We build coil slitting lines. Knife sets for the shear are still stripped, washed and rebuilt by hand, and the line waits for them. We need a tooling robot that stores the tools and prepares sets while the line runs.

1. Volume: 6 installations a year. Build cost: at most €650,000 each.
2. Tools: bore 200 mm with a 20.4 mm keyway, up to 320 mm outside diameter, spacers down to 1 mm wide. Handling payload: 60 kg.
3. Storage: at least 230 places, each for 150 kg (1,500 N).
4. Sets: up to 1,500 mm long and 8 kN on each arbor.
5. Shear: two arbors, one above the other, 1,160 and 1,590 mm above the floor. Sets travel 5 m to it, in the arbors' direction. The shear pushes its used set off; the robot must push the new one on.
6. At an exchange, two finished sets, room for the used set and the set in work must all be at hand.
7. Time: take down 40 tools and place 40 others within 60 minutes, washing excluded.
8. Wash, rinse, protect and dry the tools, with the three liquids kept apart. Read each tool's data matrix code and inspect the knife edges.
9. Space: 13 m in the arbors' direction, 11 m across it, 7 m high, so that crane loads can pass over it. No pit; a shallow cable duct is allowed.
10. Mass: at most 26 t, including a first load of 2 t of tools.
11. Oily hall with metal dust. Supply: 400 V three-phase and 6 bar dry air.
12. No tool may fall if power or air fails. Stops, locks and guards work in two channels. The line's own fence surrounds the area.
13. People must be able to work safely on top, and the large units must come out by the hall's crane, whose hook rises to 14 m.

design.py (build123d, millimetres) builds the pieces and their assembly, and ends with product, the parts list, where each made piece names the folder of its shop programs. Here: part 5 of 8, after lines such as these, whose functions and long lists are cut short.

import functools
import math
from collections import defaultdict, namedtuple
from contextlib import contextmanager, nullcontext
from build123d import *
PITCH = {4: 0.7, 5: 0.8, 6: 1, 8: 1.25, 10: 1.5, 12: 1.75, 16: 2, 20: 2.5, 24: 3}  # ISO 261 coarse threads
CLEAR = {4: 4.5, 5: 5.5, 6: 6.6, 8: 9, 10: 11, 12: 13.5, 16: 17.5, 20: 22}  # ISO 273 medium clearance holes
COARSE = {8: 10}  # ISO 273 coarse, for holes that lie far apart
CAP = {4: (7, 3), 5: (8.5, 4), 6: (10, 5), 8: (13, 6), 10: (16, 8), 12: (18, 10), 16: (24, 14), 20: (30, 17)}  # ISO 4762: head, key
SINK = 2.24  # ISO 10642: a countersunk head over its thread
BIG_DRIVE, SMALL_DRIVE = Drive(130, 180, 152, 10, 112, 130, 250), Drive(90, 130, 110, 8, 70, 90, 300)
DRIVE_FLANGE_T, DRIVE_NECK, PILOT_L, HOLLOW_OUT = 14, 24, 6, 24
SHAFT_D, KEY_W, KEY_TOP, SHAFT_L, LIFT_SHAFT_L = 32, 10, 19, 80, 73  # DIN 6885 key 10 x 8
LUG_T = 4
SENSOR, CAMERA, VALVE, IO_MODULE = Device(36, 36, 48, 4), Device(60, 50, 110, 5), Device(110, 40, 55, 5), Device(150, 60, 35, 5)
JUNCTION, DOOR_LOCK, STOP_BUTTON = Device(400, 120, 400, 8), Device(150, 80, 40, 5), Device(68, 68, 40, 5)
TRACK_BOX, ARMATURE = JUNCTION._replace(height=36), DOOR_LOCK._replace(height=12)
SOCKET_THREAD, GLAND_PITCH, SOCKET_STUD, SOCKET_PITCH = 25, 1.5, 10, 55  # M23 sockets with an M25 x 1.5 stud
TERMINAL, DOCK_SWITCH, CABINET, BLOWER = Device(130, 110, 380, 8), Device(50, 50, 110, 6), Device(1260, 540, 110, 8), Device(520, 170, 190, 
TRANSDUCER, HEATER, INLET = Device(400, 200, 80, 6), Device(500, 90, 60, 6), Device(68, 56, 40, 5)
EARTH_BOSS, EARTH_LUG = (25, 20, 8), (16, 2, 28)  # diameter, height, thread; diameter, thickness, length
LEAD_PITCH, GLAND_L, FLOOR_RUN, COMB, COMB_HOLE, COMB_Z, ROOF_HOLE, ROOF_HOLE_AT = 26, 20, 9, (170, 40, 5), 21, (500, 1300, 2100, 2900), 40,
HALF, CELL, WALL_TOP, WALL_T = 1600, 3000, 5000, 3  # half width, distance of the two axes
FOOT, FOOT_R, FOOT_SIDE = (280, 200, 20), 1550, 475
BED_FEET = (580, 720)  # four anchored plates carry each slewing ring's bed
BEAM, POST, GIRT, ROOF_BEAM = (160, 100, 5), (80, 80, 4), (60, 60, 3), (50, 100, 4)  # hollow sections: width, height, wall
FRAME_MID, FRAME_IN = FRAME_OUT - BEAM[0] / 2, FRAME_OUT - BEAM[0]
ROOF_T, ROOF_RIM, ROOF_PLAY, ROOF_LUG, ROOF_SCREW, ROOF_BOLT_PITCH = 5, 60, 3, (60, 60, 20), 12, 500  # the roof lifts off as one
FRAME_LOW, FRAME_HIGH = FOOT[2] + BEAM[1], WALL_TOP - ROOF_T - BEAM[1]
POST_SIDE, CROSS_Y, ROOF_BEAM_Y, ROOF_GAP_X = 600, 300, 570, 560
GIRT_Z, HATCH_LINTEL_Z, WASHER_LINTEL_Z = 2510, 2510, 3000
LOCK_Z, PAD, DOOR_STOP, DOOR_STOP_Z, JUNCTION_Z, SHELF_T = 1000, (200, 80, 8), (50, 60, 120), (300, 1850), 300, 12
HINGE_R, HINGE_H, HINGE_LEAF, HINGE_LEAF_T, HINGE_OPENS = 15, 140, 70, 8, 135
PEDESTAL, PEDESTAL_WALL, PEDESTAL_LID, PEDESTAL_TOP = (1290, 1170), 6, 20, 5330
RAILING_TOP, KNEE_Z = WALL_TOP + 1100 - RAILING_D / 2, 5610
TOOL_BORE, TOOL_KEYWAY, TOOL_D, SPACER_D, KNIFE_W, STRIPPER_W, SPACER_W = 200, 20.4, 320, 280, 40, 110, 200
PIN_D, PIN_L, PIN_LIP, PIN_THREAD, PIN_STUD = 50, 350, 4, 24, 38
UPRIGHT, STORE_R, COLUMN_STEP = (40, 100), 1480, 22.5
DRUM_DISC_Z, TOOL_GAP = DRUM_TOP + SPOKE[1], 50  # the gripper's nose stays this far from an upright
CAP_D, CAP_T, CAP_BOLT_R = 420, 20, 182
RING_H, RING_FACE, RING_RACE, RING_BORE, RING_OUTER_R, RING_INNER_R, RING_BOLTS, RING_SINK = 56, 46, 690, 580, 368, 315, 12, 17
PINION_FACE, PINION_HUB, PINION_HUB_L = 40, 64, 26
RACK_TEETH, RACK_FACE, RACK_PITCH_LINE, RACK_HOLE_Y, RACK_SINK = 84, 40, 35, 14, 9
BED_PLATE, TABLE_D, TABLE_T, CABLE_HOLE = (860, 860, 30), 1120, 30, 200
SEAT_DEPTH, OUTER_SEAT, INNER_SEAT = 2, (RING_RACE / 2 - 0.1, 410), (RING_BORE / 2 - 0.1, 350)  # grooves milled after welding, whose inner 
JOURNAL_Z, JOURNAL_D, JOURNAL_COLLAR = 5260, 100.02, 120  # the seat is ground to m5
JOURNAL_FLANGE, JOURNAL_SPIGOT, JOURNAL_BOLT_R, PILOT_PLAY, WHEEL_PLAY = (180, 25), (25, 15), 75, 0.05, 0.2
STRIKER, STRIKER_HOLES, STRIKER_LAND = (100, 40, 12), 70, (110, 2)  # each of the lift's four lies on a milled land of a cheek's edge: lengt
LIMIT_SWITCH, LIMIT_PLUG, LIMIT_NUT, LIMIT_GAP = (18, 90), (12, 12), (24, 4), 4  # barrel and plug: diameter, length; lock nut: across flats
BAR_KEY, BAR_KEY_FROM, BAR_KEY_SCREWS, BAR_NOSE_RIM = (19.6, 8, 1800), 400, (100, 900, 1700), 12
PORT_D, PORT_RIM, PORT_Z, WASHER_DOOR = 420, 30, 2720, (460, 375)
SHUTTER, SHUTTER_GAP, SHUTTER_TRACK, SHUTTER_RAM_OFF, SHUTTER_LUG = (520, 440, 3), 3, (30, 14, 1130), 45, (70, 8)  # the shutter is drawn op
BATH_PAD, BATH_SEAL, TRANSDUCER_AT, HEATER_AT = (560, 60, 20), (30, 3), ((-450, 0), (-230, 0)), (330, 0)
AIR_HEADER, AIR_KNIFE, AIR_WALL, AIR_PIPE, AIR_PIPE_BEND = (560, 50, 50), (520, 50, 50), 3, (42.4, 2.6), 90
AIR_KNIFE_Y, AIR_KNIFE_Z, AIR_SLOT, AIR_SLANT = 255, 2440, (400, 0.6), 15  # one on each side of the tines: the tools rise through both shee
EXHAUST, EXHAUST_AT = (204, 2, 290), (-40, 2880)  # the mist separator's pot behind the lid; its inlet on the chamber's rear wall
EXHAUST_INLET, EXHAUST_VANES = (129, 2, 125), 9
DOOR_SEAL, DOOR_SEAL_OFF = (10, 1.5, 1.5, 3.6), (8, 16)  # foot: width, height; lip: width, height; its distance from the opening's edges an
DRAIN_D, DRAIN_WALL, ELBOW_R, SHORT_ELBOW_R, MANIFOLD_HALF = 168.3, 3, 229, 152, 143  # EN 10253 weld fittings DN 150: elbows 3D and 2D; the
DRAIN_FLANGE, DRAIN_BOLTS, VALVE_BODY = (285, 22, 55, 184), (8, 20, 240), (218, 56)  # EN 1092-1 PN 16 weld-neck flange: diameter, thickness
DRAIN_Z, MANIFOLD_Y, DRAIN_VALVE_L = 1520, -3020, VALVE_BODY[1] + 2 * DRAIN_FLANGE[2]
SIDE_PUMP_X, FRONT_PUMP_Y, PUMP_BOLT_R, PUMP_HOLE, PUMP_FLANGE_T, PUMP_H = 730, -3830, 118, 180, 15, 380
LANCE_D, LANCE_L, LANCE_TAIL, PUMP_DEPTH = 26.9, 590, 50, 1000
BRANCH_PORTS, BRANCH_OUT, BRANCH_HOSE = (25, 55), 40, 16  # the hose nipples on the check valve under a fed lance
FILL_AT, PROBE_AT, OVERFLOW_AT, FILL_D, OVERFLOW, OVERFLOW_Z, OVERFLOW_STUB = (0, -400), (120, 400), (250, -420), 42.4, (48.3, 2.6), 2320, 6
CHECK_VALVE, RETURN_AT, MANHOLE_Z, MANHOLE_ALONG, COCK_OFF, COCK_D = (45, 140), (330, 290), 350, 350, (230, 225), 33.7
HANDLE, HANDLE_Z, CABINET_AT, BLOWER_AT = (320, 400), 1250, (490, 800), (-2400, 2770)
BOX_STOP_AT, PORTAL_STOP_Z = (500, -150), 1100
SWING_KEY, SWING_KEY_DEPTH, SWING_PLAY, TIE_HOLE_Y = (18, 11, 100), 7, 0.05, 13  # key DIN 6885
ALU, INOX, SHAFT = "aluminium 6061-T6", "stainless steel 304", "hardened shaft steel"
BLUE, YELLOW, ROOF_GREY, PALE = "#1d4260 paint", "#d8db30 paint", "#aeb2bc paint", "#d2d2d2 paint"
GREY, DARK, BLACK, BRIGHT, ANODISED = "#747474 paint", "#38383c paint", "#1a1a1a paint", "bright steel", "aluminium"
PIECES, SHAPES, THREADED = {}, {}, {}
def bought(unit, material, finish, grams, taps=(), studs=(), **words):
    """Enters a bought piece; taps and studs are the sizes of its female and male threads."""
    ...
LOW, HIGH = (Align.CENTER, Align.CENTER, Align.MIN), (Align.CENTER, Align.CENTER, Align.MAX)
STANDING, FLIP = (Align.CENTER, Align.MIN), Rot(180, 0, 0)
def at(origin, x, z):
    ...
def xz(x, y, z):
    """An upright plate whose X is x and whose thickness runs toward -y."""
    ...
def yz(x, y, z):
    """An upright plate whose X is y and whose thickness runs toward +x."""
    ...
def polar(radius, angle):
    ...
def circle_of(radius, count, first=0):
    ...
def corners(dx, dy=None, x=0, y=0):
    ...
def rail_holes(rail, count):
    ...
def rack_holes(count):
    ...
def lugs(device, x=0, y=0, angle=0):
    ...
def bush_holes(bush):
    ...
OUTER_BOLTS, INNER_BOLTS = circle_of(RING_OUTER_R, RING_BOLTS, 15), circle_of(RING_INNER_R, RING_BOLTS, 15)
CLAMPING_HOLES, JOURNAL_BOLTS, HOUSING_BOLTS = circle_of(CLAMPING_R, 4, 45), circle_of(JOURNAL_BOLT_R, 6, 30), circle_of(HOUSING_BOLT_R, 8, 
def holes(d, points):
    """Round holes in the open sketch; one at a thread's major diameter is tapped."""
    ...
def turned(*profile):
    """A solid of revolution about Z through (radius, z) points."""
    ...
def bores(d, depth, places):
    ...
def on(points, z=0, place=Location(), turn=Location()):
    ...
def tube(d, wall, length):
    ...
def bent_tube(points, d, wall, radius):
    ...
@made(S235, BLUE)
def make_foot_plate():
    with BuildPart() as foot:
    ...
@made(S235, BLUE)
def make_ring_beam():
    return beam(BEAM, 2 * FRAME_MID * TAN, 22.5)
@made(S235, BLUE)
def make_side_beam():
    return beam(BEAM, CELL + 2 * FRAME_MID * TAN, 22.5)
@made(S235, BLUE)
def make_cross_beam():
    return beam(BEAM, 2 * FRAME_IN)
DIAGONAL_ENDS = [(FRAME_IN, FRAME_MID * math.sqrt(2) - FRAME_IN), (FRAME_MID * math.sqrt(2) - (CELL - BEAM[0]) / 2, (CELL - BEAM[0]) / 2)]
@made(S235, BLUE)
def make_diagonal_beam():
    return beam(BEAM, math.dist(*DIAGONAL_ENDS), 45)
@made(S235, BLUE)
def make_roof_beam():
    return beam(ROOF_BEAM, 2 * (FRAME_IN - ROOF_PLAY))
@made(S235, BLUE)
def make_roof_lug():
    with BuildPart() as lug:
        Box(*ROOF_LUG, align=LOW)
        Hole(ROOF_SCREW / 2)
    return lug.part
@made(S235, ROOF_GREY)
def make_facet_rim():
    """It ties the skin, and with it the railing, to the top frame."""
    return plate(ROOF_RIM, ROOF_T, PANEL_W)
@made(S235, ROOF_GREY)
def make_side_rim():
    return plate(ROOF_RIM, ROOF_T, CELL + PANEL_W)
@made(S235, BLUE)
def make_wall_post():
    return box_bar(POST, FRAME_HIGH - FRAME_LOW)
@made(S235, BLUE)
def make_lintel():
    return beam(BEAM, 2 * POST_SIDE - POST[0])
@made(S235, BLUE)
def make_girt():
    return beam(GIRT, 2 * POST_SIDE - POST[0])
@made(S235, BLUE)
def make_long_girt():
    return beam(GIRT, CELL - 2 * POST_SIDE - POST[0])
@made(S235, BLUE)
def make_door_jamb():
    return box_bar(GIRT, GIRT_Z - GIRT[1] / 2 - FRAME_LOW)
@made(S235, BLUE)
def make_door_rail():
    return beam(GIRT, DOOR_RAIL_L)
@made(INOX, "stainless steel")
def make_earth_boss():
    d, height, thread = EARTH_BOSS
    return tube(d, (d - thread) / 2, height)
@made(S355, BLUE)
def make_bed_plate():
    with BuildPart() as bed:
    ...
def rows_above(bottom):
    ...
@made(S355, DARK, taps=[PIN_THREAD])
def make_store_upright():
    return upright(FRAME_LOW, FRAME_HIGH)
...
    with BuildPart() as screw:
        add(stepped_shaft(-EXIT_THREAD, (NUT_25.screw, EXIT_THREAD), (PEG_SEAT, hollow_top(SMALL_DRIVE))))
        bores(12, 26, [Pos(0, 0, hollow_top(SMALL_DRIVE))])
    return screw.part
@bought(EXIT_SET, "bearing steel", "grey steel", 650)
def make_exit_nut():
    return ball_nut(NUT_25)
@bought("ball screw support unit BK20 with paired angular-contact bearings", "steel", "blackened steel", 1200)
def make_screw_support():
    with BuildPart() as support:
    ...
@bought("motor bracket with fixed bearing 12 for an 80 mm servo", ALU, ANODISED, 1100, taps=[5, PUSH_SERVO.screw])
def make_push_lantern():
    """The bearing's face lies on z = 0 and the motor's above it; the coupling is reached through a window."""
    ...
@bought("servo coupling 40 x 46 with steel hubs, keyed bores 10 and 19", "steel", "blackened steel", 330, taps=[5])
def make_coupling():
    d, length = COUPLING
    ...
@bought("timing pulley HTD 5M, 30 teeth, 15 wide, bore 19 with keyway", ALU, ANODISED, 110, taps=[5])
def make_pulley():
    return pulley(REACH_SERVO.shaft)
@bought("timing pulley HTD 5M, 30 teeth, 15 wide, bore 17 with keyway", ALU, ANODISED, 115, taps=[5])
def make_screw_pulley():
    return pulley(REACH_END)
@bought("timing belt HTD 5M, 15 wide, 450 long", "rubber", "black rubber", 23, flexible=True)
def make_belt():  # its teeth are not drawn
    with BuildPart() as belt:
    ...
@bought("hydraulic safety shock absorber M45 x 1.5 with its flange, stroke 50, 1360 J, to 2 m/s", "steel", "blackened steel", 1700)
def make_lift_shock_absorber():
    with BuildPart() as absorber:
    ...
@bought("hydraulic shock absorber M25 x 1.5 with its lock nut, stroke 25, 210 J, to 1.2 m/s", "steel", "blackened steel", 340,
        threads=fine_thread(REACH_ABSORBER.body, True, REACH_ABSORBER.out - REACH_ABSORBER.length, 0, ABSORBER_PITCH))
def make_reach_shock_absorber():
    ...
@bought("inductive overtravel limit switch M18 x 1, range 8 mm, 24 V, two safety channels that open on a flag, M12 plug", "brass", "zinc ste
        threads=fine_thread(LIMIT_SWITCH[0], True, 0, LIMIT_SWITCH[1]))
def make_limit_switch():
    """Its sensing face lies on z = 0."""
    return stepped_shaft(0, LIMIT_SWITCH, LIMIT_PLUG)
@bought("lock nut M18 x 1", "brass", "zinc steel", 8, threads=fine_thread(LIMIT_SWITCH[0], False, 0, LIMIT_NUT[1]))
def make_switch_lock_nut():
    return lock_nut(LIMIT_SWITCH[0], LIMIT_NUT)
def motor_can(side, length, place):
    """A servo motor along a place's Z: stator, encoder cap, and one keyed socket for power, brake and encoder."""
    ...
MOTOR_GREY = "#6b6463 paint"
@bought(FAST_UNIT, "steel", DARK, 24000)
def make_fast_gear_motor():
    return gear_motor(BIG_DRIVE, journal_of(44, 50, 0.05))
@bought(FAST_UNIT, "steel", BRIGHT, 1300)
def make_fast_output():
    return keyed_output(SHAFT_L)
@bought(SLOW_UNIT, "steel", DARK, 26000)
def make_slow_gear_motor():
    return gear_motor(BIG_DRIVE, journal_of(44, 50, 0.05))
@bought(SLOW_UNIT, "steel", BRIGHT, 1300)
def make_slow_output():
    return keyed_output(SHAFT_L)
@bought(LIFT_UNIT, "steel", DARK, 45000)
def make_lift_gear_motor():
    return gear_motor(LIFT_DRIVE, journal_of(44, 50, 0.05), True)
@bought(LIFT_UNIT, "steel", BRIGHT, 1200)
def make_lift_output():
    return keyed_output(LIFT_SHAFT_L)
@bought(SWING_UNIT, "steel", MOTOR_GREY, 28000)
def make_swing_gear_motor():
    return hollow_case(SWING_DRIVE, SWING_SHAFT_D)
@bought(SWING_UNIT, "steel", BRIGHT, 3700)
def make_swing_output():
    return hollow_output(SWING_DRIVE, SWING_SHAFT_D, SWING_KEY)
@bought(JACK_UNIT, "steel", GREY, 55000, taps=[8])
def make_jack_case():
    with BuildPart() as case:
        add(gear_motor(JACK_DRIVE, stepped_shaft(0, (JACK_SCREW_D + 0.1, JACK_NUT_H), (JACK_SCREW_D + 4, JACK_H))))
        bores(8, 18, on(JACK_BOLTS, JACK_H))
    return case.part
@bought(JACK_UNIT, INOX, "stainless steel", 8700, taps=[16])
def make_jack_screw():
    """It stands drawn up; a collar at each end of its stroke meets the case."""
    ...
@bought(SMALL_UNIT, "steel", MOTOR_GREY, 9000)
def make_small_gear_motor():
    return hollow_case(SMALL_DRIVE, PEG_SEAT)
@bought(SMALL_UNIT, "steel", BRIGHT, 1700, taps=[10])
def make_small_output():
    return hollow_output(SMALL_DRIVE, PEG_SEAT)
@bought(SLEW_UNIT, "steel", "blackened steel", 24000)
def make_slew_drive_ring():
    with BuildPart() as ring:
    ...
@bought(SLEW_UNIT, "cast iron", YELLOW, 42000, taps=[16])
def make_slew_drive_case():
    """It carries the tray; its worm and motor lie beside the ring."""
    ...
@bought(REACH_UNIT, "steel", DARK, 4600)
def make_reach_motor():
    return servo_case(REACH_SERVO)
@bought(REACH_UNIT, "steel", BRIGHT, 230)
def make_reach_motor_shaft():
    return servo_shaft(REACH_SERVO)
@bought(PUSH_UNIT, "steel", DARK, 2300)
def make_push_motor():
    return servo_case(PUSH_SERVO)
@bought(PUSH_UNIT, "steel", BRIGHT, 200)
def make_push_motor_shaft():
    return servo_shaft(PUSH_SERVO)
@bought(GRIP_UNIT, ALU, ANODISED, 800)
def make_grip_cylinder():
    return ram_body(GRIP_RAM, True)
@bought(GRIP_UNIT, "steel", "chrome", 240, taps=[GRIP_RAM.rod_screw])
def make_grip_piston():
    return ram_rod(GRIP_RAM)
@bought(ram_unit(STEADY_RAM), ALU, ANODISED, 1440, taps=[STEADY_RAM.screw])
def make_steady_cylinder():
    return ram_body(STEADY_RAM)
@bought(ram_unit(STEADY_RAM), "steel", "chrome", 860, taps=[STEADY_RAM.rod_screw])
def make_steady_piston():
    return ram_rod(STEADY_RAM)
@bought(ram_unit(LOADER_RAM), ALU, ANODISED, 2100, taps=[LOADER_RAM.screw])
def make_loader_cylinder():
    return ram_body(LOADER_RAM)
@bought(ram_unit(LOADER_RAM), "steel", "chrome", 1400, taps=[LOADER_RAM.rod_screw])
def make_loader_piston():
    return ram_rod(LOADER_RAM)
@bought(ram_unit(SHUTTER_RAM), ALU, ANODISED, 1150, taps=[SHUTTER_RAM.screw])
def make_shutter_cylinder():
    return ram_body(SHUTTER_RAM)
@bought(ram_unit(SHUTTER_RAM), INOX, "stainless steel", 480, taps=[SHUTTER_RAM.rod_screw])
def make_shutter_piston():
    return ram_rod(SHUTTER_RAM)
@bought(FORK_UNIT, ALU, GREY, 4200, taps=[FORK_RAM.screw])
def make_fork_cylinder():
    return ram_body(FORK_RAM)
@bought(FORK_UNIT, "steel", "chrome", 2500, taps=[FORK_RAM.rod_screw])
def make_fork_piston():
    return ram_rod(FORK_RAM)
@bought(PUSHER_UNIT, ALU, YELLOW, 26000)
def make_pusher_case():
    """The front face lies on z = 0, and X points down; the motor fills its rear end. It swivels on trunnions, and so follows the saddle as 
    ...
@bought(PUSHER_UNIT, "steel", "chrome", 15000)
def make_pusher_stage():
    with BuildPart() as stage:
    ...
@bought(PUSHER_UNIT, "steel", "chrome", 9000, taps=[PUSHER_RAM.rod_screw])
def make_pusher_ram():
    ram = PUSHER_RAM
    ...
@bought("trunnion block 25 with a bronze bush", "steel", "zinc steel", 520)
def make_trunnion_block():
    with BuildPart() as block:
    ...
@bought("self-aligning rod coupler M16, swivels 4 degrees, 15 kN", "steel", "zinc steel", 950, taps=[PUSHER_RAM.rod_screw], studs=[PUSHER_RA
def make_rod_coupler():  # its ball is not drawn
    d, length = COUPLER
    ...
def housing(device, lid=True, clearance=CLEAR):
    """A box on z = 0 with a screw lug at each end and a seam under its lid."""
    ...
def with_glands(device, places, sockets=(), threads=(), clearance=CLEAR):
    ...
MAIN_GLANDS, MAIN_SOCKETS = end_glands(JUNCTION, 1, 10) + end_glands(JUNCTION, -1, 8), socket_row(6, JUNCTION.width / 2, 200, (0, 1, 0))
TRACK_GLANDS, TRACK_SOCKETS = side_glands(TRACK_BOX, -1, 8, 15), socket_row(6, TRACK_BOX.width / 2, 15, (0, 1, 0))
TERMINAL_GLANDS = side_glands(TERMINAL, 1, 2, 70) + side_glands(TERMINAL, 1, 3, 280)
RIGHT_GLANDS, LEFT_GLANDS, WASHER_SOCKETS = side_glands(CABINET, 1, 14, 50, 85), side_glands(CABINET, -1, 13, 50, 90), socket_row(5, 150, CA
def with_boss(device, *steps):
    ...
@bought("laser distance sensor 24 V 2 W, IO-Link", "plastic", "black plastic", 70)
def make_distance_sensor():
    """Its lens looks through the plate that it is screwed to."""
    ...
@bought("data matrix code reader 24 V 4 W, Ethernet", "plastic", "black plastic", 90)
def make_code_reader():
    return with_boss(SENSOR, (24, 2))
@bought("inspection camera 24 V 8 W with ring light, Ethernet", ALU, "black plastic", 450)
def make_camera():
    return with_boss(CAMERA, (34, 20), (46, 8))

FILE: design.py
@bought("valve block, two 5/2 solenoid valves 24 V 2 W", ALU, ANODISED, 420)
def make_valve_block():
    return housing(VALVE)


@bought("fieldbus input module 24 V, 8 x M12, two of them two-channel safety inputs, IP67", "plastic", "black plastic", 300)
def make_input_module():
    return housing(IO_MODULE)


@bought("connector box 400 V 63 A with terminals, 24 V fuses, fieldbus, air valves and cable glands, IP65", "steel", PALE, 12000, taps=[INLET.screw, SOCKET_THREAD])
def make_connector_box():
    return with_glands(JUNCTION, MAIN_GLANDS, MAIN_SOCKETS, lugs(INLET))


@bought("flat connector box 400 V with terminals, 24 V fuses, fieldbus, air and cable glands, IP67", ALU, DARK, 1900, taps=[SOCKET_THREAD])
def make_track_connector():
    return with_glands(TRACK_BOX, TRACK_GLANDS, TRACK_SOCKETS)


def round_socket(key):
    """A nose with a coupling thread, whose mouth has a key."""
    with BuildPart() as socket:
        add(stepped_shaft(-SOCKET_STUD, (SOCKET_THREAD, SOCKET_STUD), (29, 5), (23, 20)))
        with BuildSketch(Plane.XY.offset(25)):
            Circle(9.5)
            with Locations(polar(9.5, key)):
                Rectangle(4, 3, rotation=key, mode=Mode.SUBTRACT)
        extrude(amount=-14, mode=Mode.SUBTRACT)
    return socket.part


@bought("keyed hybrid servo socket M23, 630 V 30 A, 45 A peak: three phases, earth, brake, thermal protector and encoder, IP67", "brass", "zinc steel", 110, studs=[SOCKET_THREAD])
def make_servo_socket():
    return round_socket(90)


@bought("keyed signal socket M23, 19 pins: 24 V, earth, fieldbus and two safety channels, IP67", "brass", "zinc steel", 100, studs=[SOCKET_THREAD])
def make_signal_socket():
    return round_socket(210)


@bought("bulkhead air coupling DN 7.2, 6 bar", "brass", "brass", 75, studs=[SOCKET_THREAD])
def make_air_coupling():
    with BuildPart() as coupling:
        add(stepped_shaft(-SOCKET_STUD, (SOCKET_THREAD, SOCKET_STUD), (29, 5), (12, 20)))
        Hole(3.6)
    return coupling.part


@bought("heavy-duty mains inlet for the cabinet's plug, keyed, with 400 V 63 A, earth, 24 V and 6 bar modules, IP65", ALU, GREY, 380)
def make_supply_inlet():
    with BuildPart() as inlet:
        add(housing(INLET))
        with BuildSketch(Plane.XY.offset(INLET.height)) as mouth:
            Rectangle(INLET.length - 14, INLET.width - 14)
            chamfer(mouth.vertices().sort_by_distance((INLET.length, INLET.width))[0], 8)
        extrude(amount=-20, mode=Mode.SUBTRACT)
    return inlet.part


@bought("ring terminal M8 for 16 mm2", "copper", "zinc steel", 6)
def make_earth_lug():
    d, t, length = EARTH_LUG
    with BuildPart() as lug:
        Cylinder(d / 2, t, align=LOW)
        Box(length, 8, t, align=(Align.MIN, Align.CENTER, Align.MIN))
        with Locations(yz(length, 0, 4)):
            Cylinder(4, length / 2, align=HIGH)
        Hole(4.2)
    return lug.part


def grommet(hole, bore, plate_t):
    """Its flange lies on z = 0, and its sleeve is 3 % over the hole."""
    r = 1.03 * hole / 2
    return turned((bore / 2, -plate_t), (r, -plate_t), (r, 0), (r + 2, 0), (r + 2, 2), (bore / 2, 4))


@bought("rubber grommet 40 x 14", "rubber", "black rubber", 30)
def make_roof_grommet():
    return grommet(ROOF_HOLE, 14, PEDESTAL_LID)


@bought("rubber grommet 21 x 16", "rubber", "black rubber", 2)
def make_comb_grommet():
    return grommet(COMB_HOLE, 16, COMB[2])


@bought("terminal box with valve island 24 V 10 W and cable glands, IP65", "steel", PALE, 4500)
def make_terminal_box():
    return with_glands(TERMINAL, TERMINAL_GLANDS)


@bought("washer control box 400 V 32 A with circuit breakers, contactors, ultrasonic generator, air valves and cable glands, IP65", "steel", PALE, 48000, taps=[INLET.screw, SOCKET_THREAD])
def make_washer_box():
    return with_glands(CABINET, RIGHT_GLANDS + LEFT_GLANDS, WASHER_SOCKETS, lugs(INLET) + lugs(STOP_BUTTON, *BOX_STOP_AT), COARSE)


@bought("magnetic guard lock 24 V 12 W, holds 1500 N, monitored in two safety channels", "plastic", "black plastic", 650)
def make_guard_lock():
    return housing(DOOR_LOCK)


@bought("coded armature for a magnetic guard lock", "steel", "zinc steel", 1050)
def make_lock_armature():
    return housing(ARMATURE)


@bought("boxed mushroom stop button 24 V with screw lugs, two NC contacts", "plastic", "#c0281e plastic", 150)
def make_emergency_stop():
    return with_boss(STOP_BUTTON, (24, 18), (40, 16))


@bought("safety laser scanner 24 V 4 W, two channels, with switched fields", "plastic", "#d8db30 plastic", 700)
def make_safety_scanner():
    return with_boss(DOOR_LOCK, (76, 60))


@bought("inductive index switch 24 V, two channels", "plastic", GREY, 260)
def make_index_switch():
    return housing(DOCK_SWITCH)


SEAL_GROOVE = 0.8 * BATH_SEAL[1]


def sealed_housing(device):
    """Its lead leaves the underside within the groove of an O-ring."""
    with BuildPart() as box:
        add(housing(device))
        add(tube(BATH_SEAL[0] + 7, 4, SEAL_GROOVE), mode=Mode.SUBTRACT)
    return box.part


@bought("ORING 30x3", "rubber EPDM", "black rubber", 1)
def make_bath_seal():
    return Torus(sum(BATH_SEAL) / 2, BATH_SEAL[1] / 2)


@bought("immersible ultrasonic transducer 25 kHz 1000 W", INOX, "stainless steel", 11000)
def make_transducer():
    return sealed_housing(TRANSDUCER)


@bought("immersion heater 400 V 6000 W with thermostat and thermal cut-out", INOX, "stainless steel", 3500)
def make_bath_heater():
    return sealed_housing(HEATER)


BLOWER_MOTOR, BLOWER_SEAT = (BLOWER.width - 30, BLOWER.length - 120), yz(120 - BLOWER.length / 2, 0, BLOWER.height / 2 + 10)
BLOWER_OUTLET, HEADER_INLET = yz(BLOWER.length / 2, -45, HEADER_Z - BLOWER_AT[1] - SHELF_T), Pos(HEADER_INLET_Y, 0) * FLIP


@bought("side-channel blower 400 V 2200 W with thermal protector, for the air knives", ALU, MOTOR_GREY, 27000)
def make_blower():
    can = motor_can(*BLOWER_MOTOR, BLOWER_SEAT)
    with BuildPart() as blower:
        add(housing(BLOWER, False))
        add(can)
        with Locations(yz(-BLOWER.length / 2, 0, BLOWER.height / 2 + 10)):
            Cylinder(BLOWER.width / 2, 120, align=LOW)
    return blower.part


def air_box(size):
    with BuildPart() as box:
        Box(*size)
        Box(*(side - 2 * AIR_WALL for side in size), mode=Mode.SUBTRACT)
    return box.part


@bought("weld-on air distributor 560, with a hose inlet and two outlets DN32", INOX, "stainless steel", 2500)
def make_air_header():
    """Its back lies on z = 0."""
    with BuildPart() as header:
        with Locations((0, 0, AIR_HEADER[2] / 2)):
            add(air_box(AIR_HEADER))
        bores(36, AIR_WALL, [HEADER_INLET])
        bores(AIR_PIPE[0] - 2 * AIR_PIPE[1], AIR_WALL, on([(-AIR_KNIFE_Y, 0), (AIR_KNIFE_Y, 0)], AIR_HEADER[2]))
    return header.part


@bought("weld-on air knife 520, slot 400 x 0.6, with a middle inlet DN32", INOX, "stainless steel", 2300)
def make_air_knife():
    """The inlet is on top; the slot looks along +Y and a little down, so that it wipes the water toward the bath."""
    with BuildPart() as knife:
        add(air_box(AIR_KNIFE))
        Box(AIR_SLOT[0], AIR_KNIFE[1], AIR_SLOT[1], rotation=(-AIR_SLANT, 0, 0), align=(Align.CENTER, Align.MIN, Align.CENTER), mode=Mode.SUBTRACT)
        bores(AIR_PIPE[0] - 2 * AIR_PIPE[1], AIR_WALL, [Pos(0, 0, AIR_KNIFE[2] / 2)])
    return knife.part


@bought("weld-on vane mist separator, inlet DN125, outlet DN200, which drains back", INOX, DARK, 6000)
def make_mist_separator():  # its vanes are drawn flat
    """The inlet's mouth lies on z = 0, level with the pot's floor; the air leaves along +Y."""
    (d, wall, height), (inlet, _, reach) = EXHAUST, EXHAUST_INLET
    floor = Plane((0, -inlet / 2 - 1, reach), (1, 0, 0), (0, 1, 0))
    with BuildPart() as separator:
        for inset, mode in ((0, Mode.ADD), (wall, Mode.SUBTRACT)):
            Cylinder(inlet / 2 - inset, reach, align=LOW, mode=mode)
            with BuildSketch(floor.offset(inset)):
                Circle(d / 2 - inset)
            extrude(amount=height, mode=mode)
        with BuildSketch(floor.offset(height - 10)):
            with GridLocations(d / (EXHAUST_VANES + 1), 0, EXHAUST_VANES, 1):
                Rectangle(1, d)
            Circle((d - wall) / 2, mode=Mode.INTERSECT)
        extrude(amount=-height / 3)
    return separator.part


@bought("self-adhesive lip seal, made up as a frame with vulcanised corners", "rubber EPDM", "black rubber", 40)
def make_door_seal():
    """Its foot lies on z = 0 and the sill on y = 0. The lower lip wipes the shutter, and holds what runs down it until that spills back over the sill."""
    (off, under), radius = DOOR_SEAL_OFF, 20
    width, height = WASHER_DOOR[0] + 2 * off, WASHER_DOOR[1] + off + under
    with BuildPart() as seal:
        for band, high in (DOOR_SEAL[:2], DOOR_SEAL[2:]):
            with BuildSketch():
                with Locations((0, height / 2 - under)):
                    RectangleRounded(width + band, height + band, radius + band / 2)
                    RectangleRounded(width - band, height - band, radius - band / 2, mode=Mode.SUBTRACT)
            extrude(amount=high)
    return seal.part


@bought("immersion pump 400 V 2200 W, 6 bar, with thermal protector, filter and level switch", "steel", "#5a5856 paint", 38000)
def make_pump():
    flange, column = PUMP_BOLT_R + 17, PUMP_HOLE / 2 - 10
    with BuildPart() as pump:
        add(turned((0, -PUMP_DEPTH), (column, -PUMP_DEPTH), (column, 250 - PUMP_DEPTH), (40, 270 - PUMP_DEPTH), (40, 0), (flange, 0), (flange, PUMP_FLANGE_T), (70, PUMP_FLANGE_T), (70, 70), (100, 90), (100, 100), (88, 100),
                   (88, PUMP_H - 90), (100, PUMP_H - 90), (100, PUMP_H - 20), (80, PUMP_H), (0, PUMP_H)))
        with BuildSketch(Plane.XY.offset(100)):  # cooling ribs
            with PolarLocations(93, 16):
                Rectangle(12, 4)
        extrude(amount=PUMP_H - 190)
        with Locations((110, 0, 210)):  # terminal box
            Box(60, 100, 100)
        with Locations(yz(0, 0, 42)):  # outlet
            Cylinder(16, 130, align=HIGH)
        bores(CLEAR[10], PUMP_FLANGE_T, on(circle_of(PUMP_BOLT_R, 4, 45), PUMP_FLANGE_T))
    return pump.part

@bought("weld-in spray lance 3/4 inch with flat-jet nozzles", INOX, "stainless steel", 1050)
def make_spray_lance():
    """Its collar lies on z = 0, and its nozzles look along -X."""
    with BuildPart() as lance:
        add(stepped_shaft(-LANCE_TAIL, (LANCE_D, LANCE_TAIL), (LANCE_D + 18, 4), (LANCE_D, LANCE_L - 4)))
        bores(LANCE_D - 5.2, LANCE_L + LANCE_TAIL - 3, [Pos(0, 0, -LANCE_TAIL) * FLIP])
        bores(3, LANCE_D / 2, [at((-LANCE_D / 2, 0, LANCE_L - z), (0, 1, 0), (-1, 0, 0)) for z in (60, 160, 260, 360)])
    return lance.part


BRANCH_NIPPLES = [yz(BRANCH_OUT, 0, z) for z in BRANCH_PORTS]


@bought("weld-end spring check valve 3/4 inch, with a manifold head for two more hoses", INOX, "stainless steel", 1100)
def make_check_valve():  # it is drawn open, without its poppet
    d, length = CHECK_VALVE
    with BuildPart() as valve:
        add(stepped_shaft(0, (LANCE_D, 15), (d, length - 30), (LANCE_D, 15)))
        with Locations(*BRANCH_NIPPLES):
            Cylinder(BRANCH_HOSE / 2, BRANCH_OUT, align=HIGH)
        bores(LANCE_D - 5.2, length, [Pos(0, 0, length)])
        bores(BRANCH_HOSE - 4, BRANCH_OUT, BRANCH_NIPPLES)
    return valve.part


FILL_BODY, FILL_NECK = 90, 30
FILL_PORTS = [xz(0, -FILL_BODY / 2, FILL_NECK + FILL_BODY / 2), at((-FILL_BODY / 2, 0, FILL_NECK + FILL_BODY / 2), (0, 1, 0), (-1, 0, 0))]
FILL_SOCKET = yz(FILL_BODY / 2 + 110, 0, FILL_NECK + FILL_BODY / 2)


@bought("weld-end three-way ball valve DN32 with a shut position and a 24 V 20 W motor actuator", INOX, "stainless steel", 4200)
def make_fill_valve():  # it is drawn without its ball
    with BuildPart() as valve:
        Cylinder(FILL_D / 2, FILL_NECK, align=LOW)
        with Locations((0, 0, FILL_NECK)):
            Box(FILL_BODY, FILL_BODY, FILL_BODY, align=LOW)
        with Locations(FILL_SOCKET):
            Box(70, 70, 110, align=HIGH)
        bores(FILL_D - 2 * OVERFLOW[1], FILL_NECK + FILL_BODY - 20, [FLIP])
        bores(25, FILL_BODY / 2, FILL_PORTS)
    return valve.part


@bought("weld-in level probe 24 V 1 W, 4 to 20 mA, with low and high contacts", INOX, "stainless steel", 900)
def make_level_probe():
    return stepped_shaft(-LANCE_TAIL, (LANCE_D, LANCE_TAIL), (LANCE_D + 18, 4), (14, LANCE_L))


@bought("weld-end ball valve 1 inch with a plug", INOX, "stainless steel", 750)
def make_drain_cock():
    with BuildPart() as cock:
        add(stepped_shaft(0, (COCK_D, 25), (52, 45), (COCK_D, 15)))
        bores(COCK_D - 2 * OVERFLOW[1], 30, [FLIP])
        with Locations((0, -32, 48)):  # lever
            Box(10, 16, 10)
            Box(90, 4, 18, align=(Align.MIN, Align.MAX, Align.CENTER))
    return cock.part


@bought("weld-on stainless door track with a polyethylene liner, 1130 long", INOX, BLUE, 2300)
def make_shutter_track():
    """Its back lies on y = 0, and its groove opens toward -X."""
    width, depth, length = SHUTTER_TRACK
    with BuildPart() as track:
        with BuildSketch():
            Rectangle(width, depth, align=STANDING)
            with Locations((-width / 2, SHUTTER_GAP + SHUTTER[2] / 2)):
                Rectangle(width + 1, SHUTTER[2] + 1, mode=Mode.SUBTRACT)
        extrude(amount=length)
    return track.part


def weld_elbow(radius):
    """One mouth lies on z = 0 and looks down; the other looks along +X."""
    with BuildPart() as elbow:
        with BuildSketch():
            Circle(DRAIN_D / 2)
            Circle(DRAIN_D / 2 - DRAIN_WALL, mode=Mode.SUBTRACT)
        revolve(axis=Axis((radius, 0, 0), (0, 1, 0)), revolution_arc=90)
    return elbow.part


@bought("weld elbow DN150, 90 degrees, 3D", INOX, PALE, 4400)
def make_drain_elbow():
    return weld_elbow(ELBOW_R)


@bought("weld elbow DN150, 90 degrees, 2D", INOX, PALE, 2950)
def make_branch_elbow():
    return weld_elbow(SHORT_ELBOW_R)


@bought("weld cross DN150", INOX, PALE, 4600)
def make_drain_cross():
    with BuildPart() as cross:
        for r, mode in ((DRAIN_D / 2, Mode.ADD), (DRAIN_D / 2 - DRAIN_WALL, Mode.SUBTRACT)):
            Cylinder(r, 2 * MANIFOLD_HALF, rotation=(0, 90, 0), mode=mode)
            Cylinder(r - 0.5, 2 * MANIFOLD_HALF, rotation=(90, 0, 0), mode=mode)
    return cross.part


@bought("butterfly valve DN150 PN16, bolted between weld-neck flanges, with 24 V 40 W motor actuator", INOX, PALE, 31000)
def make_drain_valve():  # it is drawn open, without its disc
    r, length, (flange, thick, long, neck), (count, bolt, circle) = DRAIN_D / 2, DRAIN_VALVE_L, DRAIN_FLANGE, DRAIN_BOLTS
    back, nut, bolts = long - thick, 0.8 * bolt, circle_of(circle / 2, count, 180 / count)
    with BuildPart() as valve:
        half = [(r, 0), (r, 12), (neck / 2, back), (flange / 2, back), (flange / 2, long), (VALVE_BODY[0] / 2, long)]
        add(turned((r - DRAIN_WALL, 0), *half, *[(u, length - z) for u, z in half[::-1]], (r - DRAIN_WALL, length)))
        with Locations(*on(bolts, length / 2)):
            Cylinder(bolt / 2, length - 2 * back)
        with BuildSketch(Plane.XY.offset(back - nut), Plane.XY.offset(length - back)):  # heads and nuts
            with Locations(*bolts):
                RegularPolygon(0.75 * bolt, 6, major_radius=False)
        extrude(amount=nut)
        with Locations(at((0, r + 10, length / 2), (1, 0, 0), (0, 1, 0))):
            Cylinder(22, 90, align=LOW)
            with Locations((0, 0, 80)):
                Box(170, 80, 80, align=LOW)
                Cylinder(25, 115, align=LOW)
    return valve.part


# ================================================================ bought: door fittings, eyes, screws and tools
HINGE_UNIT = "weld-on torque hinge 140, friction 15 N m, with a stop at 135 degrees"


@bought(HINGE_UNIT, "steel", BLUE, 1050)
def make_hinge_pin_leaf():
    """The leaves lie HINGE_R behind the axis, this one toward -X; its block stops the other."""
    with BuildPart() as leaf:
        with Locations((0, -HINGE_R, 0)):
            Box(HINGE_LEAF, HINGE_LEAF_T, HINGE_H / 2, align=(Align.MAX, Align.MIN, Align.MAX))
        add(stepped_shaft(-HINGE_H / 2, (2 * HINGE_R, HINGE_H / 2), (14, HINGE_H / 2 + 0.2), (22, 4)))
        with BuildSketch(Plane.XY.offset(-HINGE_H / 2)):
            with Locations(Rot(0, 0, HINGE_OPENS) * Pos(HINGE_R + 2, HINGE_LEAF_T - HINGE_R)):
                Rectangle(14, 10, align=(Align.MIN, Align.MIN))
        extrude(amount=HINGE_H * 0.75)
        with BuildSketch(Plane.XY.offset(-HINGE_H / 2)):
            with Locations(Rot(0, 0, HINGE_OPENS) * Pos(0, HINGE_LEAF_T - HINGE_R)):
                Rectangle(HINGE_R + 2, 10, align=(Align.MIN, Align.MIN))
        extrude(amount=HINGE_H / 2)
    return leaf.part


@bought(HINGE_UNIT, "steel", BLUE, 560)
def make_hinge_eye_leaf():
    with BuildPart() as leaf:
        with Locations((0, -HINGE_R, 0.1)):
            Box(HINGE_LEAF, HINGE_LEAF_T, HINGE_H / 2, align=(Align.MIN, Align.MIN, Align.MIN))
        with Locations((0, 0, 0.1)):
            Cylinder(HINGE_R - 0.2, HINGE_H / 2, align=LOW)
        Hole(7.05)
    return leaf.part


@bought("weld-on bow handle 120", "steel", BLUE, 120)
def make_door_handle():
    return bent_tube(hoop_path(120, 45), 12, 2, 15)


@bought("eye bolt DIN580 M24, 1800 kg", "steel", "blackened steel", 810, studs=[24])
def make_eye_bolt():
    with BuildPart() as eye:
        add(turned((0, -36), (12, -36), (12, 0), (25, 0), (25, 8), (16, 18), (0, 18)))
        with Locations(xz(0, 0, 46)):
            Torus(35, 10)
    return eye.part

def screw(standard, d, length, wet=False):
    """Enters a standard screw; its origin is on the face that bears, or on its top if it has none, and its shank points down."""
    name = {"ISO4762": "Cap screw", "ISO4017": "Hexagon bolt", "ISO10642": "Countersunk screw", "ISO4026": "Set screw"}[standard] + f" M{d}x{length}" + " A2" * wet

    def shape():
        head, key = CAP[d] if standard == "ISO4762" else (SINK * d, 0.6 * d) if standard == "ISO10642" else (d, d / 2)
        top = {"ISO4762": [(head / 2, 0), (head / 2, 0.9 * d), (head / 2 - 0.1 * d, d), (0, d)], "ISO10642": [(head / 2, 0), (0, 0)]}.get(standard, [(0, 0)])
        with BuildPart() as part:
            add(turned((0, -length), (d / 2 - 0.6, -length), (d / 2, 0.6 - length), (d / 2, (d - head) / 2 if standard == "ISO10642" else 0), *top))
            with BuildSketch(Plane.XY.offset(top[-1][1])) as hexagon:
                RegularPolygon(0.75 * d if standard == "ISO4017" else key / 2, 6, major_radius=False)
            if standard == "ISO4017":
                extrude(hexagon.sketch, amount=0.625 * d)
            else:
                extrude(hexagon.sketch, amount=-0.45 * d, mode=Mode.SUBTRACT)
        return part.part

    if name not in PIECES:
        look = {"material": INOX, "finish": "stainless steel"} if wet else {"finish": "zinc steel" if standard == "ISO4017" else "blackened steel"}
        PIECES[name], SHAPES[name] = {"bought": f"{standard} M{d}x{length}", **look}, functools.cache(shape)
    return name


def tool_ring(d, width):
    with BuildPart() as ring:
        with BuildSketch():
            Circle(d / 2)
            holes(TOOL_BORE, [(0, 0)])
            with Locations((0, TOOL_BORE / 2)):
                Rectangle(TOOL_KEYWAY, 2 * BAR_KEY[1] + 2, mode=Mode.SUBTRACT)
        extrude(amount=width)
    return ring.part


@bought("slitter knife 320 x 200 x 40", "tool steel", "ground steel", 15300, prop=True)
def make_knife():
    return tool_ring(TOOL_D, KNIFE_W)


@bought("light slitter spacer 280 x 200 x 200", "steel", BRIGHT, 24000, prop=True)
def make_spacer():
    return tool_ring(SPACER_D, SPACER_W)


@bought("rubber-faced stripper ring 320 x 200 x 110, male", "steel", "#3f9be0 plastic", 19000, prop=True)
def make_blue_stripper():
    return tool_ring(TOOL_D, STRIPPER_W)


@bought("rubber-faced stripper ring 320 x 200 x 110, female", "steel", "#d9b53a plastic", 19000, prop=True)
def make_yellow_stripper():
    return tool_ring(TOOL_D, STRIPPER_W)


@bought("rubber-faced stripper ring 320 x 200 x 40, female", "steel", "#d9b53a plastic", 7000, prop=True)
def make_thin_stripper():
    return tool_ring(TOOL_D, KNIFE_W)


# ================================================================ the plan: places, bodies, joins and order of assembly
PX, NX, PY, NY, UP, DOWN = (1, 0, 0), (-1, 0, 0), (0, 1, 0), (0, -1, 0), (0, 0, 1), (0, 0, -1)
SEAM, SHORTEST_SEAM = 0.12, 20  # the widest gap and the least length that are welded
Copy = namedtuple("Copy", "piece place body box")


def rounded(vector):
    return [round(v, 4) + 0.0 for v in vector]


def turned_by(place, way):
    return (place * Pos(way)).position - place.position


@functools.cache
def box_of(piece):
    return SHAPES[piece]().bounding_box(optimal=False)


def spans(piece, place):
    box = box_of(piece)
    points = [tuple((place * Pos(x, y, z)).position) for x in (box.min.X, box.max.X) for y in (box.min.Y, box.max.Y) for z in (box.min.Z, box.max.Z)]
    return [(min(c), max(c)) for c in zip(*points)]


def share(first, second):
    shared = [min(p[1], q[1]) - max(p[0], q[0]) for p, q in zip(first, second)]
    return min(shared) > -SEAM and max(shared) >= SHORTEST_SEAM


def threads_of(piece):
    female, male = THREADED.get(piece, ((), ()))
    found, shape = [], SHAPES[piece]()
    for face in shape.faces().filter_by(GeomType.CYLINDER) if female or male else []:
        axis, d = face.axis_of_rotation, round(2 * (face.radius or 0), 2)
        if d in (female if face.is_circular_concave else male):
            along = [(edge.position_at(k / 4) - axis.position).dot(axis.direction) for edge in face.edges() for k in range(5)]
            ends = sorted((axis.position + axis.direction * t for t in (min(along), max(along))), key=lambda p: -(p - box_of(piece).center()).length)
            found.append({"male": not face.is_circular_concave, "d": d, "pitch": PITCH.get(d, GLAND_PITCH), "from": rounded(ends[0]), "to": rounded(ends[1])})
    return {"threads": found} if found else {}


class Plan:
    """Places, ways and points are given in the frame that is open, and new copies belong to the body that is open."""

    def __init__(self):
        self.places, self.copy, self.bodies, self.steps = defaultdict(list), {}, defaultdict(list, frame=[]), []
        self.solid = functools.cache(lambda name: self.copy[name].place * SHAPES[self.copy[name].piece]())
        self.joins, self.joints, self.stops, self.couples, self.drives, self.followers, self.springs, self.cables, self.mounted = ([] for _ in range(9))
        self.frame, self.body, self.groups, self.wet, self.onward = Location(), "frame", 0, False, []

    @contextmanager
    def within(self, place=Location(), body=None):
        before = self.frame, self.body
        self.frame, self.body = self.frame * place, body or self.body
        yield
        self.frame, self.body = before

    @contextmanager
    def reached(self, *moves):
        """What is put meanwhile lies in a closed room; the moves lead on from its own way in to the outside."""
        before, self.onward = self.onward, [self.way(move) for move in moves]
        yield
        self.onward = before

    def point(self, *p):
        return rounded((self.frame * Pos(*p)).position)

    def way(self, v):
        return rounded(turned_by(self.frame, v))

    def add(self, piece, place, body=None):
        place = self.frame * place
        self.places[piece].append(place)
        name = f"{piece}-{len(self.places[piece])}"
        self.copy[name] = Copy(piece, place, body or self.body, spans(piece, place))
        self.bodies[body or self.body].append(name)
        return name

    def touch(self, a, b):
        """Whether two copies share a seam: their boxes do, in the hall's frame and in that of each, and their solids meet."""
        pair = self.copy[a], self.copy[b]
        return (share(*(c.box for c in pair)) and all(share(spans(p.piece, Location()), spans(q.piece, p.place.inverse() * q.place)) for p, q in (pair, pair[::-1]))
                and self.solid(a).distance_to(self.solid(b)) < SEAM)

    def route(self, way, travel, path=None):
        if path or self.onward:
            return {"path": [self.way(move) for move in path or [Vector(way).normalized() * travel]] + self.onward}
        return {"from": self.way(way), "travel": travel}

    def put(self, piece, *places, way=UP, own=None, travel=150, path=None, weld=(), body=None, **words):
        """Adds copies that come from a way of the frame, or of their own, and welds them to the named pieces or copies that they touch."""
        names, step = [], None
        for place in places:
            name = self.add(piece, place, body)
            route = self.route(turned_by(place, own) if own else way, travel, path) if not words else words
            seams = [other for other in self.bodies[body or self.body][:-1] if (self.copy[other].piece in weld or other in weld) and self.touch(name, other)] if weld else []
            self.joins += [[name, other, "weld"] for other in seams]
            if step is None or any(step.get(k) != v for k, v in route.items()) or set(seams) & set(step["put"]):
                step = {"put": [], **route}
                self.steps.append(step)
            step["put"].append(name)
            names.append(name)
        return names

    def unit(self, *parts, way=UP, travel=150, path=None):
        """The parts of one bought unit, each as (piece, place, body)."""
        names = [self.add(*part) for part in parts]
        self.steps.append({"put": names[:], **self.route(way, travel, path)})
        return names

    def screws(self, d, length, places, standard="ISO4762", out=0, aside=None):
        """Screws that come down their own axes; in a tight room they first come from aside, which is a move for each place."""
        piece = screw(standard, d, length, self.wet)
        if not aside:
            return self.put(piece, *places, own=UP, travel=length + 2 + out)
        return [self.put(piece, place, path=[turned_by(place, (0, 0, length + 2 + out)), aside(place.position)])[0] for place in places]

    @contextmanager
    def group(self, name, way=UP, travel=150, path=None):
        """What is put meanwhile is built aside, and comes as one."""
        self.groups += 1
        name, outer, self.steps = f"{name} {self.groups}", self.steps, []
        with self.reached():
            yield
        outer += [{"group": name, "steps": self.steps}, {"put": ["@" + name], **self.route(way, travel, path)}]
        self.steps = outer

    def joint(self, name, kind, on_body, moves, origin=(0, 0, 0), axis=UP, span=None, **words):
        self.joints.append({"name": name, "type": kind, "on": on_body, "moves": moves, "at": self.point(*origin), "axis": self.way(axis), **({"range": list(span)} if span else {}), **words})

    def stop(self, joint, value, *pair):
        self.stops.append({"joint": joint, "at": value, "between": list(pair)})

    def couple(self, follows, drive, ratio, *pair, **words):
        self.couples.append({"follows": follows, "drive": drive, **({"ratio": ratio} if ratio else {}), "between": list(pair), **words})

    def drive(self, joint, by, rated, peak, speed, brake=True):
        self.drives.append({"joint": joint, "by": list(by), "rated": rated, "peak": peak, "speed": speed, "brake": brake})


plan = Plan()
put, screws, within, group, reached = plan.put, plan.screws, plan.within, plan.group, plan.reached


def copies(piece):
    return [place * SHAPES[piece]() for place in plan.places[piece]]


def screw_length(d, grip, most):
    """The longest stock length that enters its thread by no more than most, and by no more than two diameters or 12."""
    return max(n for n in (8, 10, 12, 16, 20, 22 if d == 6 else 20, 25, 30, 35, 40, 45, 50, 55, 60, 65, 70, 75, 80, 90, 100) if n - grip <= min(most, max(2 * d, 12)))


def fasten(d, grip, most, points, place=Location(), **room):
    """Cap screws down a place's Z, whose z = 0 is the face that the threads start in."""
    return screws(d, screw_length(d, grip, most), on(points, grip, place), **room)


def fit_device(piece, device, place, thread, **words):
    name, = put(piece, place, **(words or {"own": UP, "travel": 40}))
    fasten(device.screw, LUG_T, min(thread, 7) if device.screw == 5 else thread, lugs(device), place)
    return name


def fit_sockets(places, place, *others):
    """The cabinet's cables plug in here: one socket for each servo, then the others."""
    servos = len(places) - len(others)
    for piece, seat in zip(["Servo socket"] * servos + list(others), places):
        put(piece, place * seat, own=UP, travel=SOCKET_STUD + 10)


def fit_earth(place, weld):
    """A bare boss on painted steel, and the lug of its earth lead, which leaves along X."""
    _, height, thread = EARTH_BOSS
    put("Earth boss", place, own=UP, travel=30, weld=weld)
    put("Earth lug", place * Pos(0, 0, height), own=UP, travel=30)
    fasten(thread, EARTH_LUG[1], height / 2, [(0, 0)], place * Pos(0, 0, height))


def fit_strikers(places):
    names = put("Striker plate", *places, own=UP, travel=30)
    screws(8, 25, [seat for place in places for seat in on(STRIKER_BOLTS, STRIKER[2], place)], "ISO10642")
    return names


def fit_limit_switch(place, depth):
    """It is screwed down a place's Z until it has its gap to the flags, which pass at that depth, and is locked there."""
    put("Limit switch", place * Pos(0, 0, LIMIT_GAP - depth), own=UP, travel=depth + 10)
    put("Switch lock nut", place, own=UP, travel=LIMIT_SWITCH[1])


def fit_rail(piece, rail, count, place, thread, **room):
    name, = put(piece, place, own=UP, travel=50)
    fasten(rail.screw, rail.height - rail.sink, thread, [(x, 0) for x in rail_holes(rail, count)], place, **room)
    return name


def outward(distance):
    """A move away from the frame's Z axis."""
    return lambda p: Vector(p.X, p.Y).normalized() * distance


def fit_rack(piece, lengths, place, thread, **room):
    name, = put(piece, place, own=UP, travel=50)
    fasten(8, RACK_FACE - RACK_SINK, thread, [(x, RACK_HOLE_Y) for x in rack_holes(lengths)], place, **room)
    return name


def fit_bushes(piece, bush, places, thread):
    names = put(piece, *places, own=UP, travel=40)
    for place in places:
        fasten(bush.screw, bush.thick, thread, bush_holes(bush), place, out=bush.length)
    return names


def fit_ring(kind, z, body):
    """A slewing ring whose outer race is bolted down, and whose inner race turns with the body."""
    outer, _ = plan.unit((f"{kind} outer race", Pos(0, 0, z), None), (f"{kind} inner race", Pos(0, 0, z), body))
    fasten(16, RING_FACE - RING_SINK, 27, OUTER_BOLTS, Pos(0, 0, z))
    return outer


def fit_on_ring(top, **room):
    """The screws of the disc that lies on an inner race."""
    fasten(16, TABLE_T - SEAT_DEPTH, 27, INNER_BOLTS, Pos(0, 0, top - TABLE_T + SEAT_DEPTH), **room)


def fit_journal():
    put("Journal", Pos(0, 0, JOURNAL_Z))
    fasten(12, JOURNAL_FLANGE[1], CAP_T, JOURNAL_BOLTS, Pos(0, 0, JOURNAL_Z), out=90)


def fit_pinion_drive(name, kind, gear, place, turn, drive=BIG_DRIVE, shaft=SHAFT_L, thread=18, aside=None, **route):
    """A gear motor with its keyed pinion, which passes through the pilot hole; it returns the two parts of the motor and the pinion."""
    body = f"{name} pinion"
    with group("gear motor", **(route or {"way": turned_by(place, UP), "travel": shaft + 20})), within(place):
        motor = plan.unit((f"{kind} gear motor", Location(), None), (f"{kind} output", Rot(0, 0, turn), body))
        with within(Rot(0, 0, turn) * Pos(0, 0, -shaft), body):
            wheel, = put(gear, Location(), way=DOWN, travel=80)
            screws(8, 12, [yz(KEY_TOP + 12, 0, PINION_FACE + PINION_HUB_L / 2)], "ISO4026")
    with within(place):
        fasten(drive.screw, DRIVE_FLANGE_T, thread, corners(drive.holes), aside=aside)
        plan.joint(body, "hinge", plan.body, body)
    return motor, wheel


def fit_hollow_drive(kind, drive, place, body, thread):
    with within(place):
        motor = plan.unit((f"{kind} gear motor", Location(), None), (f"{kind} output", Location(), body))
        fasten(drive.screw, DRIVE_FLANGE_T, thread, corners(drive.holes))
    return motor


def lock_shaft(drive, bore, place, hangs=True, keyed=False):
    """The key or set screw of a hollow output shaft, and the cap by which the shaft hangs in it."""
    with within(place):
        if keyed:
            put("Swing key", yz(SWING_KEY_R, 0, hollow_top(drive) - SWING_KEY[2] / 2), travel=SWING_KEY[2] + 10)
        else:
            screws(10, 12, [yz(bore / 2 + 12, 0, hollow_top(drive) - HOLLOW_OUT / 2)], "ISO4026")
        if hangs:
            put("Shaft cap", Pos(0, 0, hollow_top(drive)))
            fasten(12, box_of("Shaft cap").size.Z, 15, [(0, 0)], Pos(0, 0, hollow_top(drive)))


def lock_key(shaft, z):
    """The set screw that bears on a key, and so keeps a hub in its place."""
    screws(5, 8, [at((0, key_top(shaft) + 8, z), PX, PY)], "ISO4026")


def fit_ram(name, kind, ram, place, body, speed, **route):
    """An air cylinder, and the slide that it drives from end cap to end cap."""
    pair = plan.unit((f"{kind} cylinder", place, None), (f"{kind} piston", place, body), **route)
    with within(place):
        plan.joint(name, "slide", plan.body, body, span=(0, ram.stroke))
    for end in (0, ram.stroke):
        plan.stop(name, end, *pair)
    force = round(0.6 * math.pi * (ram.bore ** 2 - ram.rod ** 2) / 4)
    plan.drive(name, pair, round(0.7 * force), force, speed, False)
    return pair


def fit_hinges(name, places, opened, body):
    """Weld-on hinges about one upright axis; their eye leaves are drawn opened by an angle."""
    pairs = [plan.unit(("Hinge pin leaf", place, None), ("Hinge eye leaf", place * Rot(0, 0, opened), body), way=turned_by(place * Rot(0, 0, opened / 2), PY)) for place in places]
    plan.joint(name, "hinge", "frame", body, tuple(places[0].position), span=(0, HINGE_OPENS - opened), holds_by=pairs[0])
    plan.stop(name, HINGE_OPENS - opened, *pairs[0])
    for fixed, _ in pairs:
        plan.joins += [[fixed, other, "weld"] for other in plan.bodies["frame"] if plan.copy[other].piece in SKIN and plan.touch(fixed, other)]


TOOLS = {"K": ("Knife", KNIFE_W), "S": ("Spacer", SPACER_W), "B": ("Blue stripper", STRIPPER_W), "Y": ("Yellow stripper", STRIPPER_W), "y": ("Thin stripper", KNIFE_W)}
HANG = math.sqrt(TOOL_BORE ** 2 - TOOL_KEYWAY ** 2) / 2 - math.sqrt(PIN_D ** 2 - TOOL_KEYWAY ** 2) / 2  # a tool hangs by the edges of its keyway


def load_tools(letters, carrier, place, start, length, lift=0):
    """Tools along a place's Z, threaded on from the free end and lifted over a lip."""
    with within(place):
        for piece, width in map(TOOLS.get, letters):
            name, = put(piece, Pos(0, 0, start), path=[(0, lift, 0)] * bool(lift) + [(0, 0, length + 10 - start)])
            plan.joins.append([name, carrier, "rests"])
            start += width + 0.5


def fit_pins(bottom, face, stock=""):
    """The pins of an upright; face looks out of its front, and stock hangs on one of the upper rows."""
    rows = [Pos(0, 0, z) * face for z in rows_above(bottom)]
    pins = put("Storage pin", *[row * FLIP for row in rows], own=DOWN, travel=PIN_STUD + 2)
    load_tools(stock, pins[-3], rows[-3] * Pos(0, -HANG), TOOL_GAP, PIN_L, 20)


# ================================================================ assembly: tower
def facet(angle, rear=False):
    """A frame on one of the two axes, whose X looks out through a facet."""
    return Pos(0, CELL * rear) * Rot(0, 0, angle)


def facing_out(x, y, z):
    """An upright place in a facet's frame, whose X points up and whose Z looks outward."""
    return at((x, y, z), UP, PX)


def facing_in(x, y, z):
    return at((x, y, z), UP, NX)


FRONT_FACETS, REAR_FACETS = [facet(a) for a in (180, -135, -90, -45, 0)], [facet(a, True) for a in (0, 45, 90, 135, 180)]
HATCH_FACET, WASHER_FACET, FACETS = FRONT_FACETS[0], FRONT_FACETS[2], FRONT_FACETS + REAR_FACETS
DOOR_BAY, RIGHT_BAY = Pos(0, CELL / 2) * Rot(0, 0, 180), Pos(0, CELL / 2)
ALONG = Rot(0, 0, -90)  # a beam along a facet
RINGS = ("Ring beam", "Side beam", "Cross beam", "Diagonal beam")
SKIN = ("Wall panel", "Bay panel", "Hatch panel", "Lower washer panel", "Upper washer panel", "Door panel", "Corner strip")
ROOF = ("Roof end plate", "Roof side plate", "Roof middle plate")
ROOF_PLATES = [("Roof end plate", END_BOLTS, end * side) for end in (facet(180), facet(0, True)) for side in (Location(), Pos(0, 0, ROOF_T) * Rot(0, 180, 0))]
ROOF_PLATES += [("Roof side plate", SIDE_BOLTS, facet(a, rear)) for rear in (False, True) for a in (0, 180)]
ROOF_PLATES += [("Roof middle plate", MIDDLE_BOLTS, Pos(0, (CELL + s * MIDDLE_W) / 2) * Rot(0, 0, a)) for s in (-1, 1) for a in (0, 180)]
ROOF_BOLTS = [tuple((place * Pos(*p)).position)[:2] for _, bolts, place in ROOF_PLATES for p in bolts]
STORE_SIDES = [("Store upright", a, FRAME_LOW) for a in (45, 0, -45, -135)] + [("Washer upright", -90, WASHER_LINTEL_Z + BEAM[1] / 2), ("Hatch upright", 180, HATCH_LINTEL_Z + BEAM[1] / 2)]
STORE_COLUMNS = [(piece, Rot(0, 0, angle + s * COLUMN_STEP / 2), bottom, stock) for piece, angle, bottom in STORE_SIDES for s, stock in ((-1, "KK"), (1, ""))]
DRUM_STOCK = {240: "BY", 270: "S", 300: "BY"}  # by the columns' angles
LOWERED = RAILING_TOP  # what goes into the tower comes by crane, over the railing


def frame_ring(z):
    weld = (*RINGS, "Foot plate", "Wall post", "Store upright", "Hatch upright", "Washer upright")
    put("Side beam", *[bay * Pos(FRAME_MID, 0, z) * ALONG for bay in (DOOR_BAY, RIGHT_BAY)], weld=weld)
    ring = put("Ring beam", *[f * Pos(FRAME_MID, 0, z) * ALONG for f in FRONT_FACETS[1:4] + REAR_FACETS[1:4]], weld=weld)
    put("Cross beam", Pos(0, CELL / 2, z), weld=RINGS)
    put("Diagonal beam", Pos(*[sum(c) / 2 for c in zip(*DIAGONAL_ENDS)], z) * Rot(0, 0, 135), weld=weld)
    return ring[1::3]


def build_base():
    plan.mounted += put("Foot plate", *[f * Pos(FOOT_R, s * FOOT_SIDE) for f in FACETS for s in (-1, 1)], *[bay * Pos(FOOT_R, 0) for bay in (DOOR_BAY, RIGHT_BAY)],
                        *[Pos(x, c + y) * Rot(0, 0, math.copysign(90, y)) for c in (0, CELL) for x, y in corners(*BED_FEET)])
    z = FOOT[2] + BEAM[1] / 2
    end_beams = frame_ring(z)
    put("Cross beam", *[Pos(0, c + s * CROSS_Y, z) for c in (0, CELL) for s in (-1, 1)], weld=["Side beam", "Foot plate"])
    put("Bed plate", *[Pos(0, c, FRAME_LOW) for c in (0, CELL)], weld=RINGS)
    return end_beams
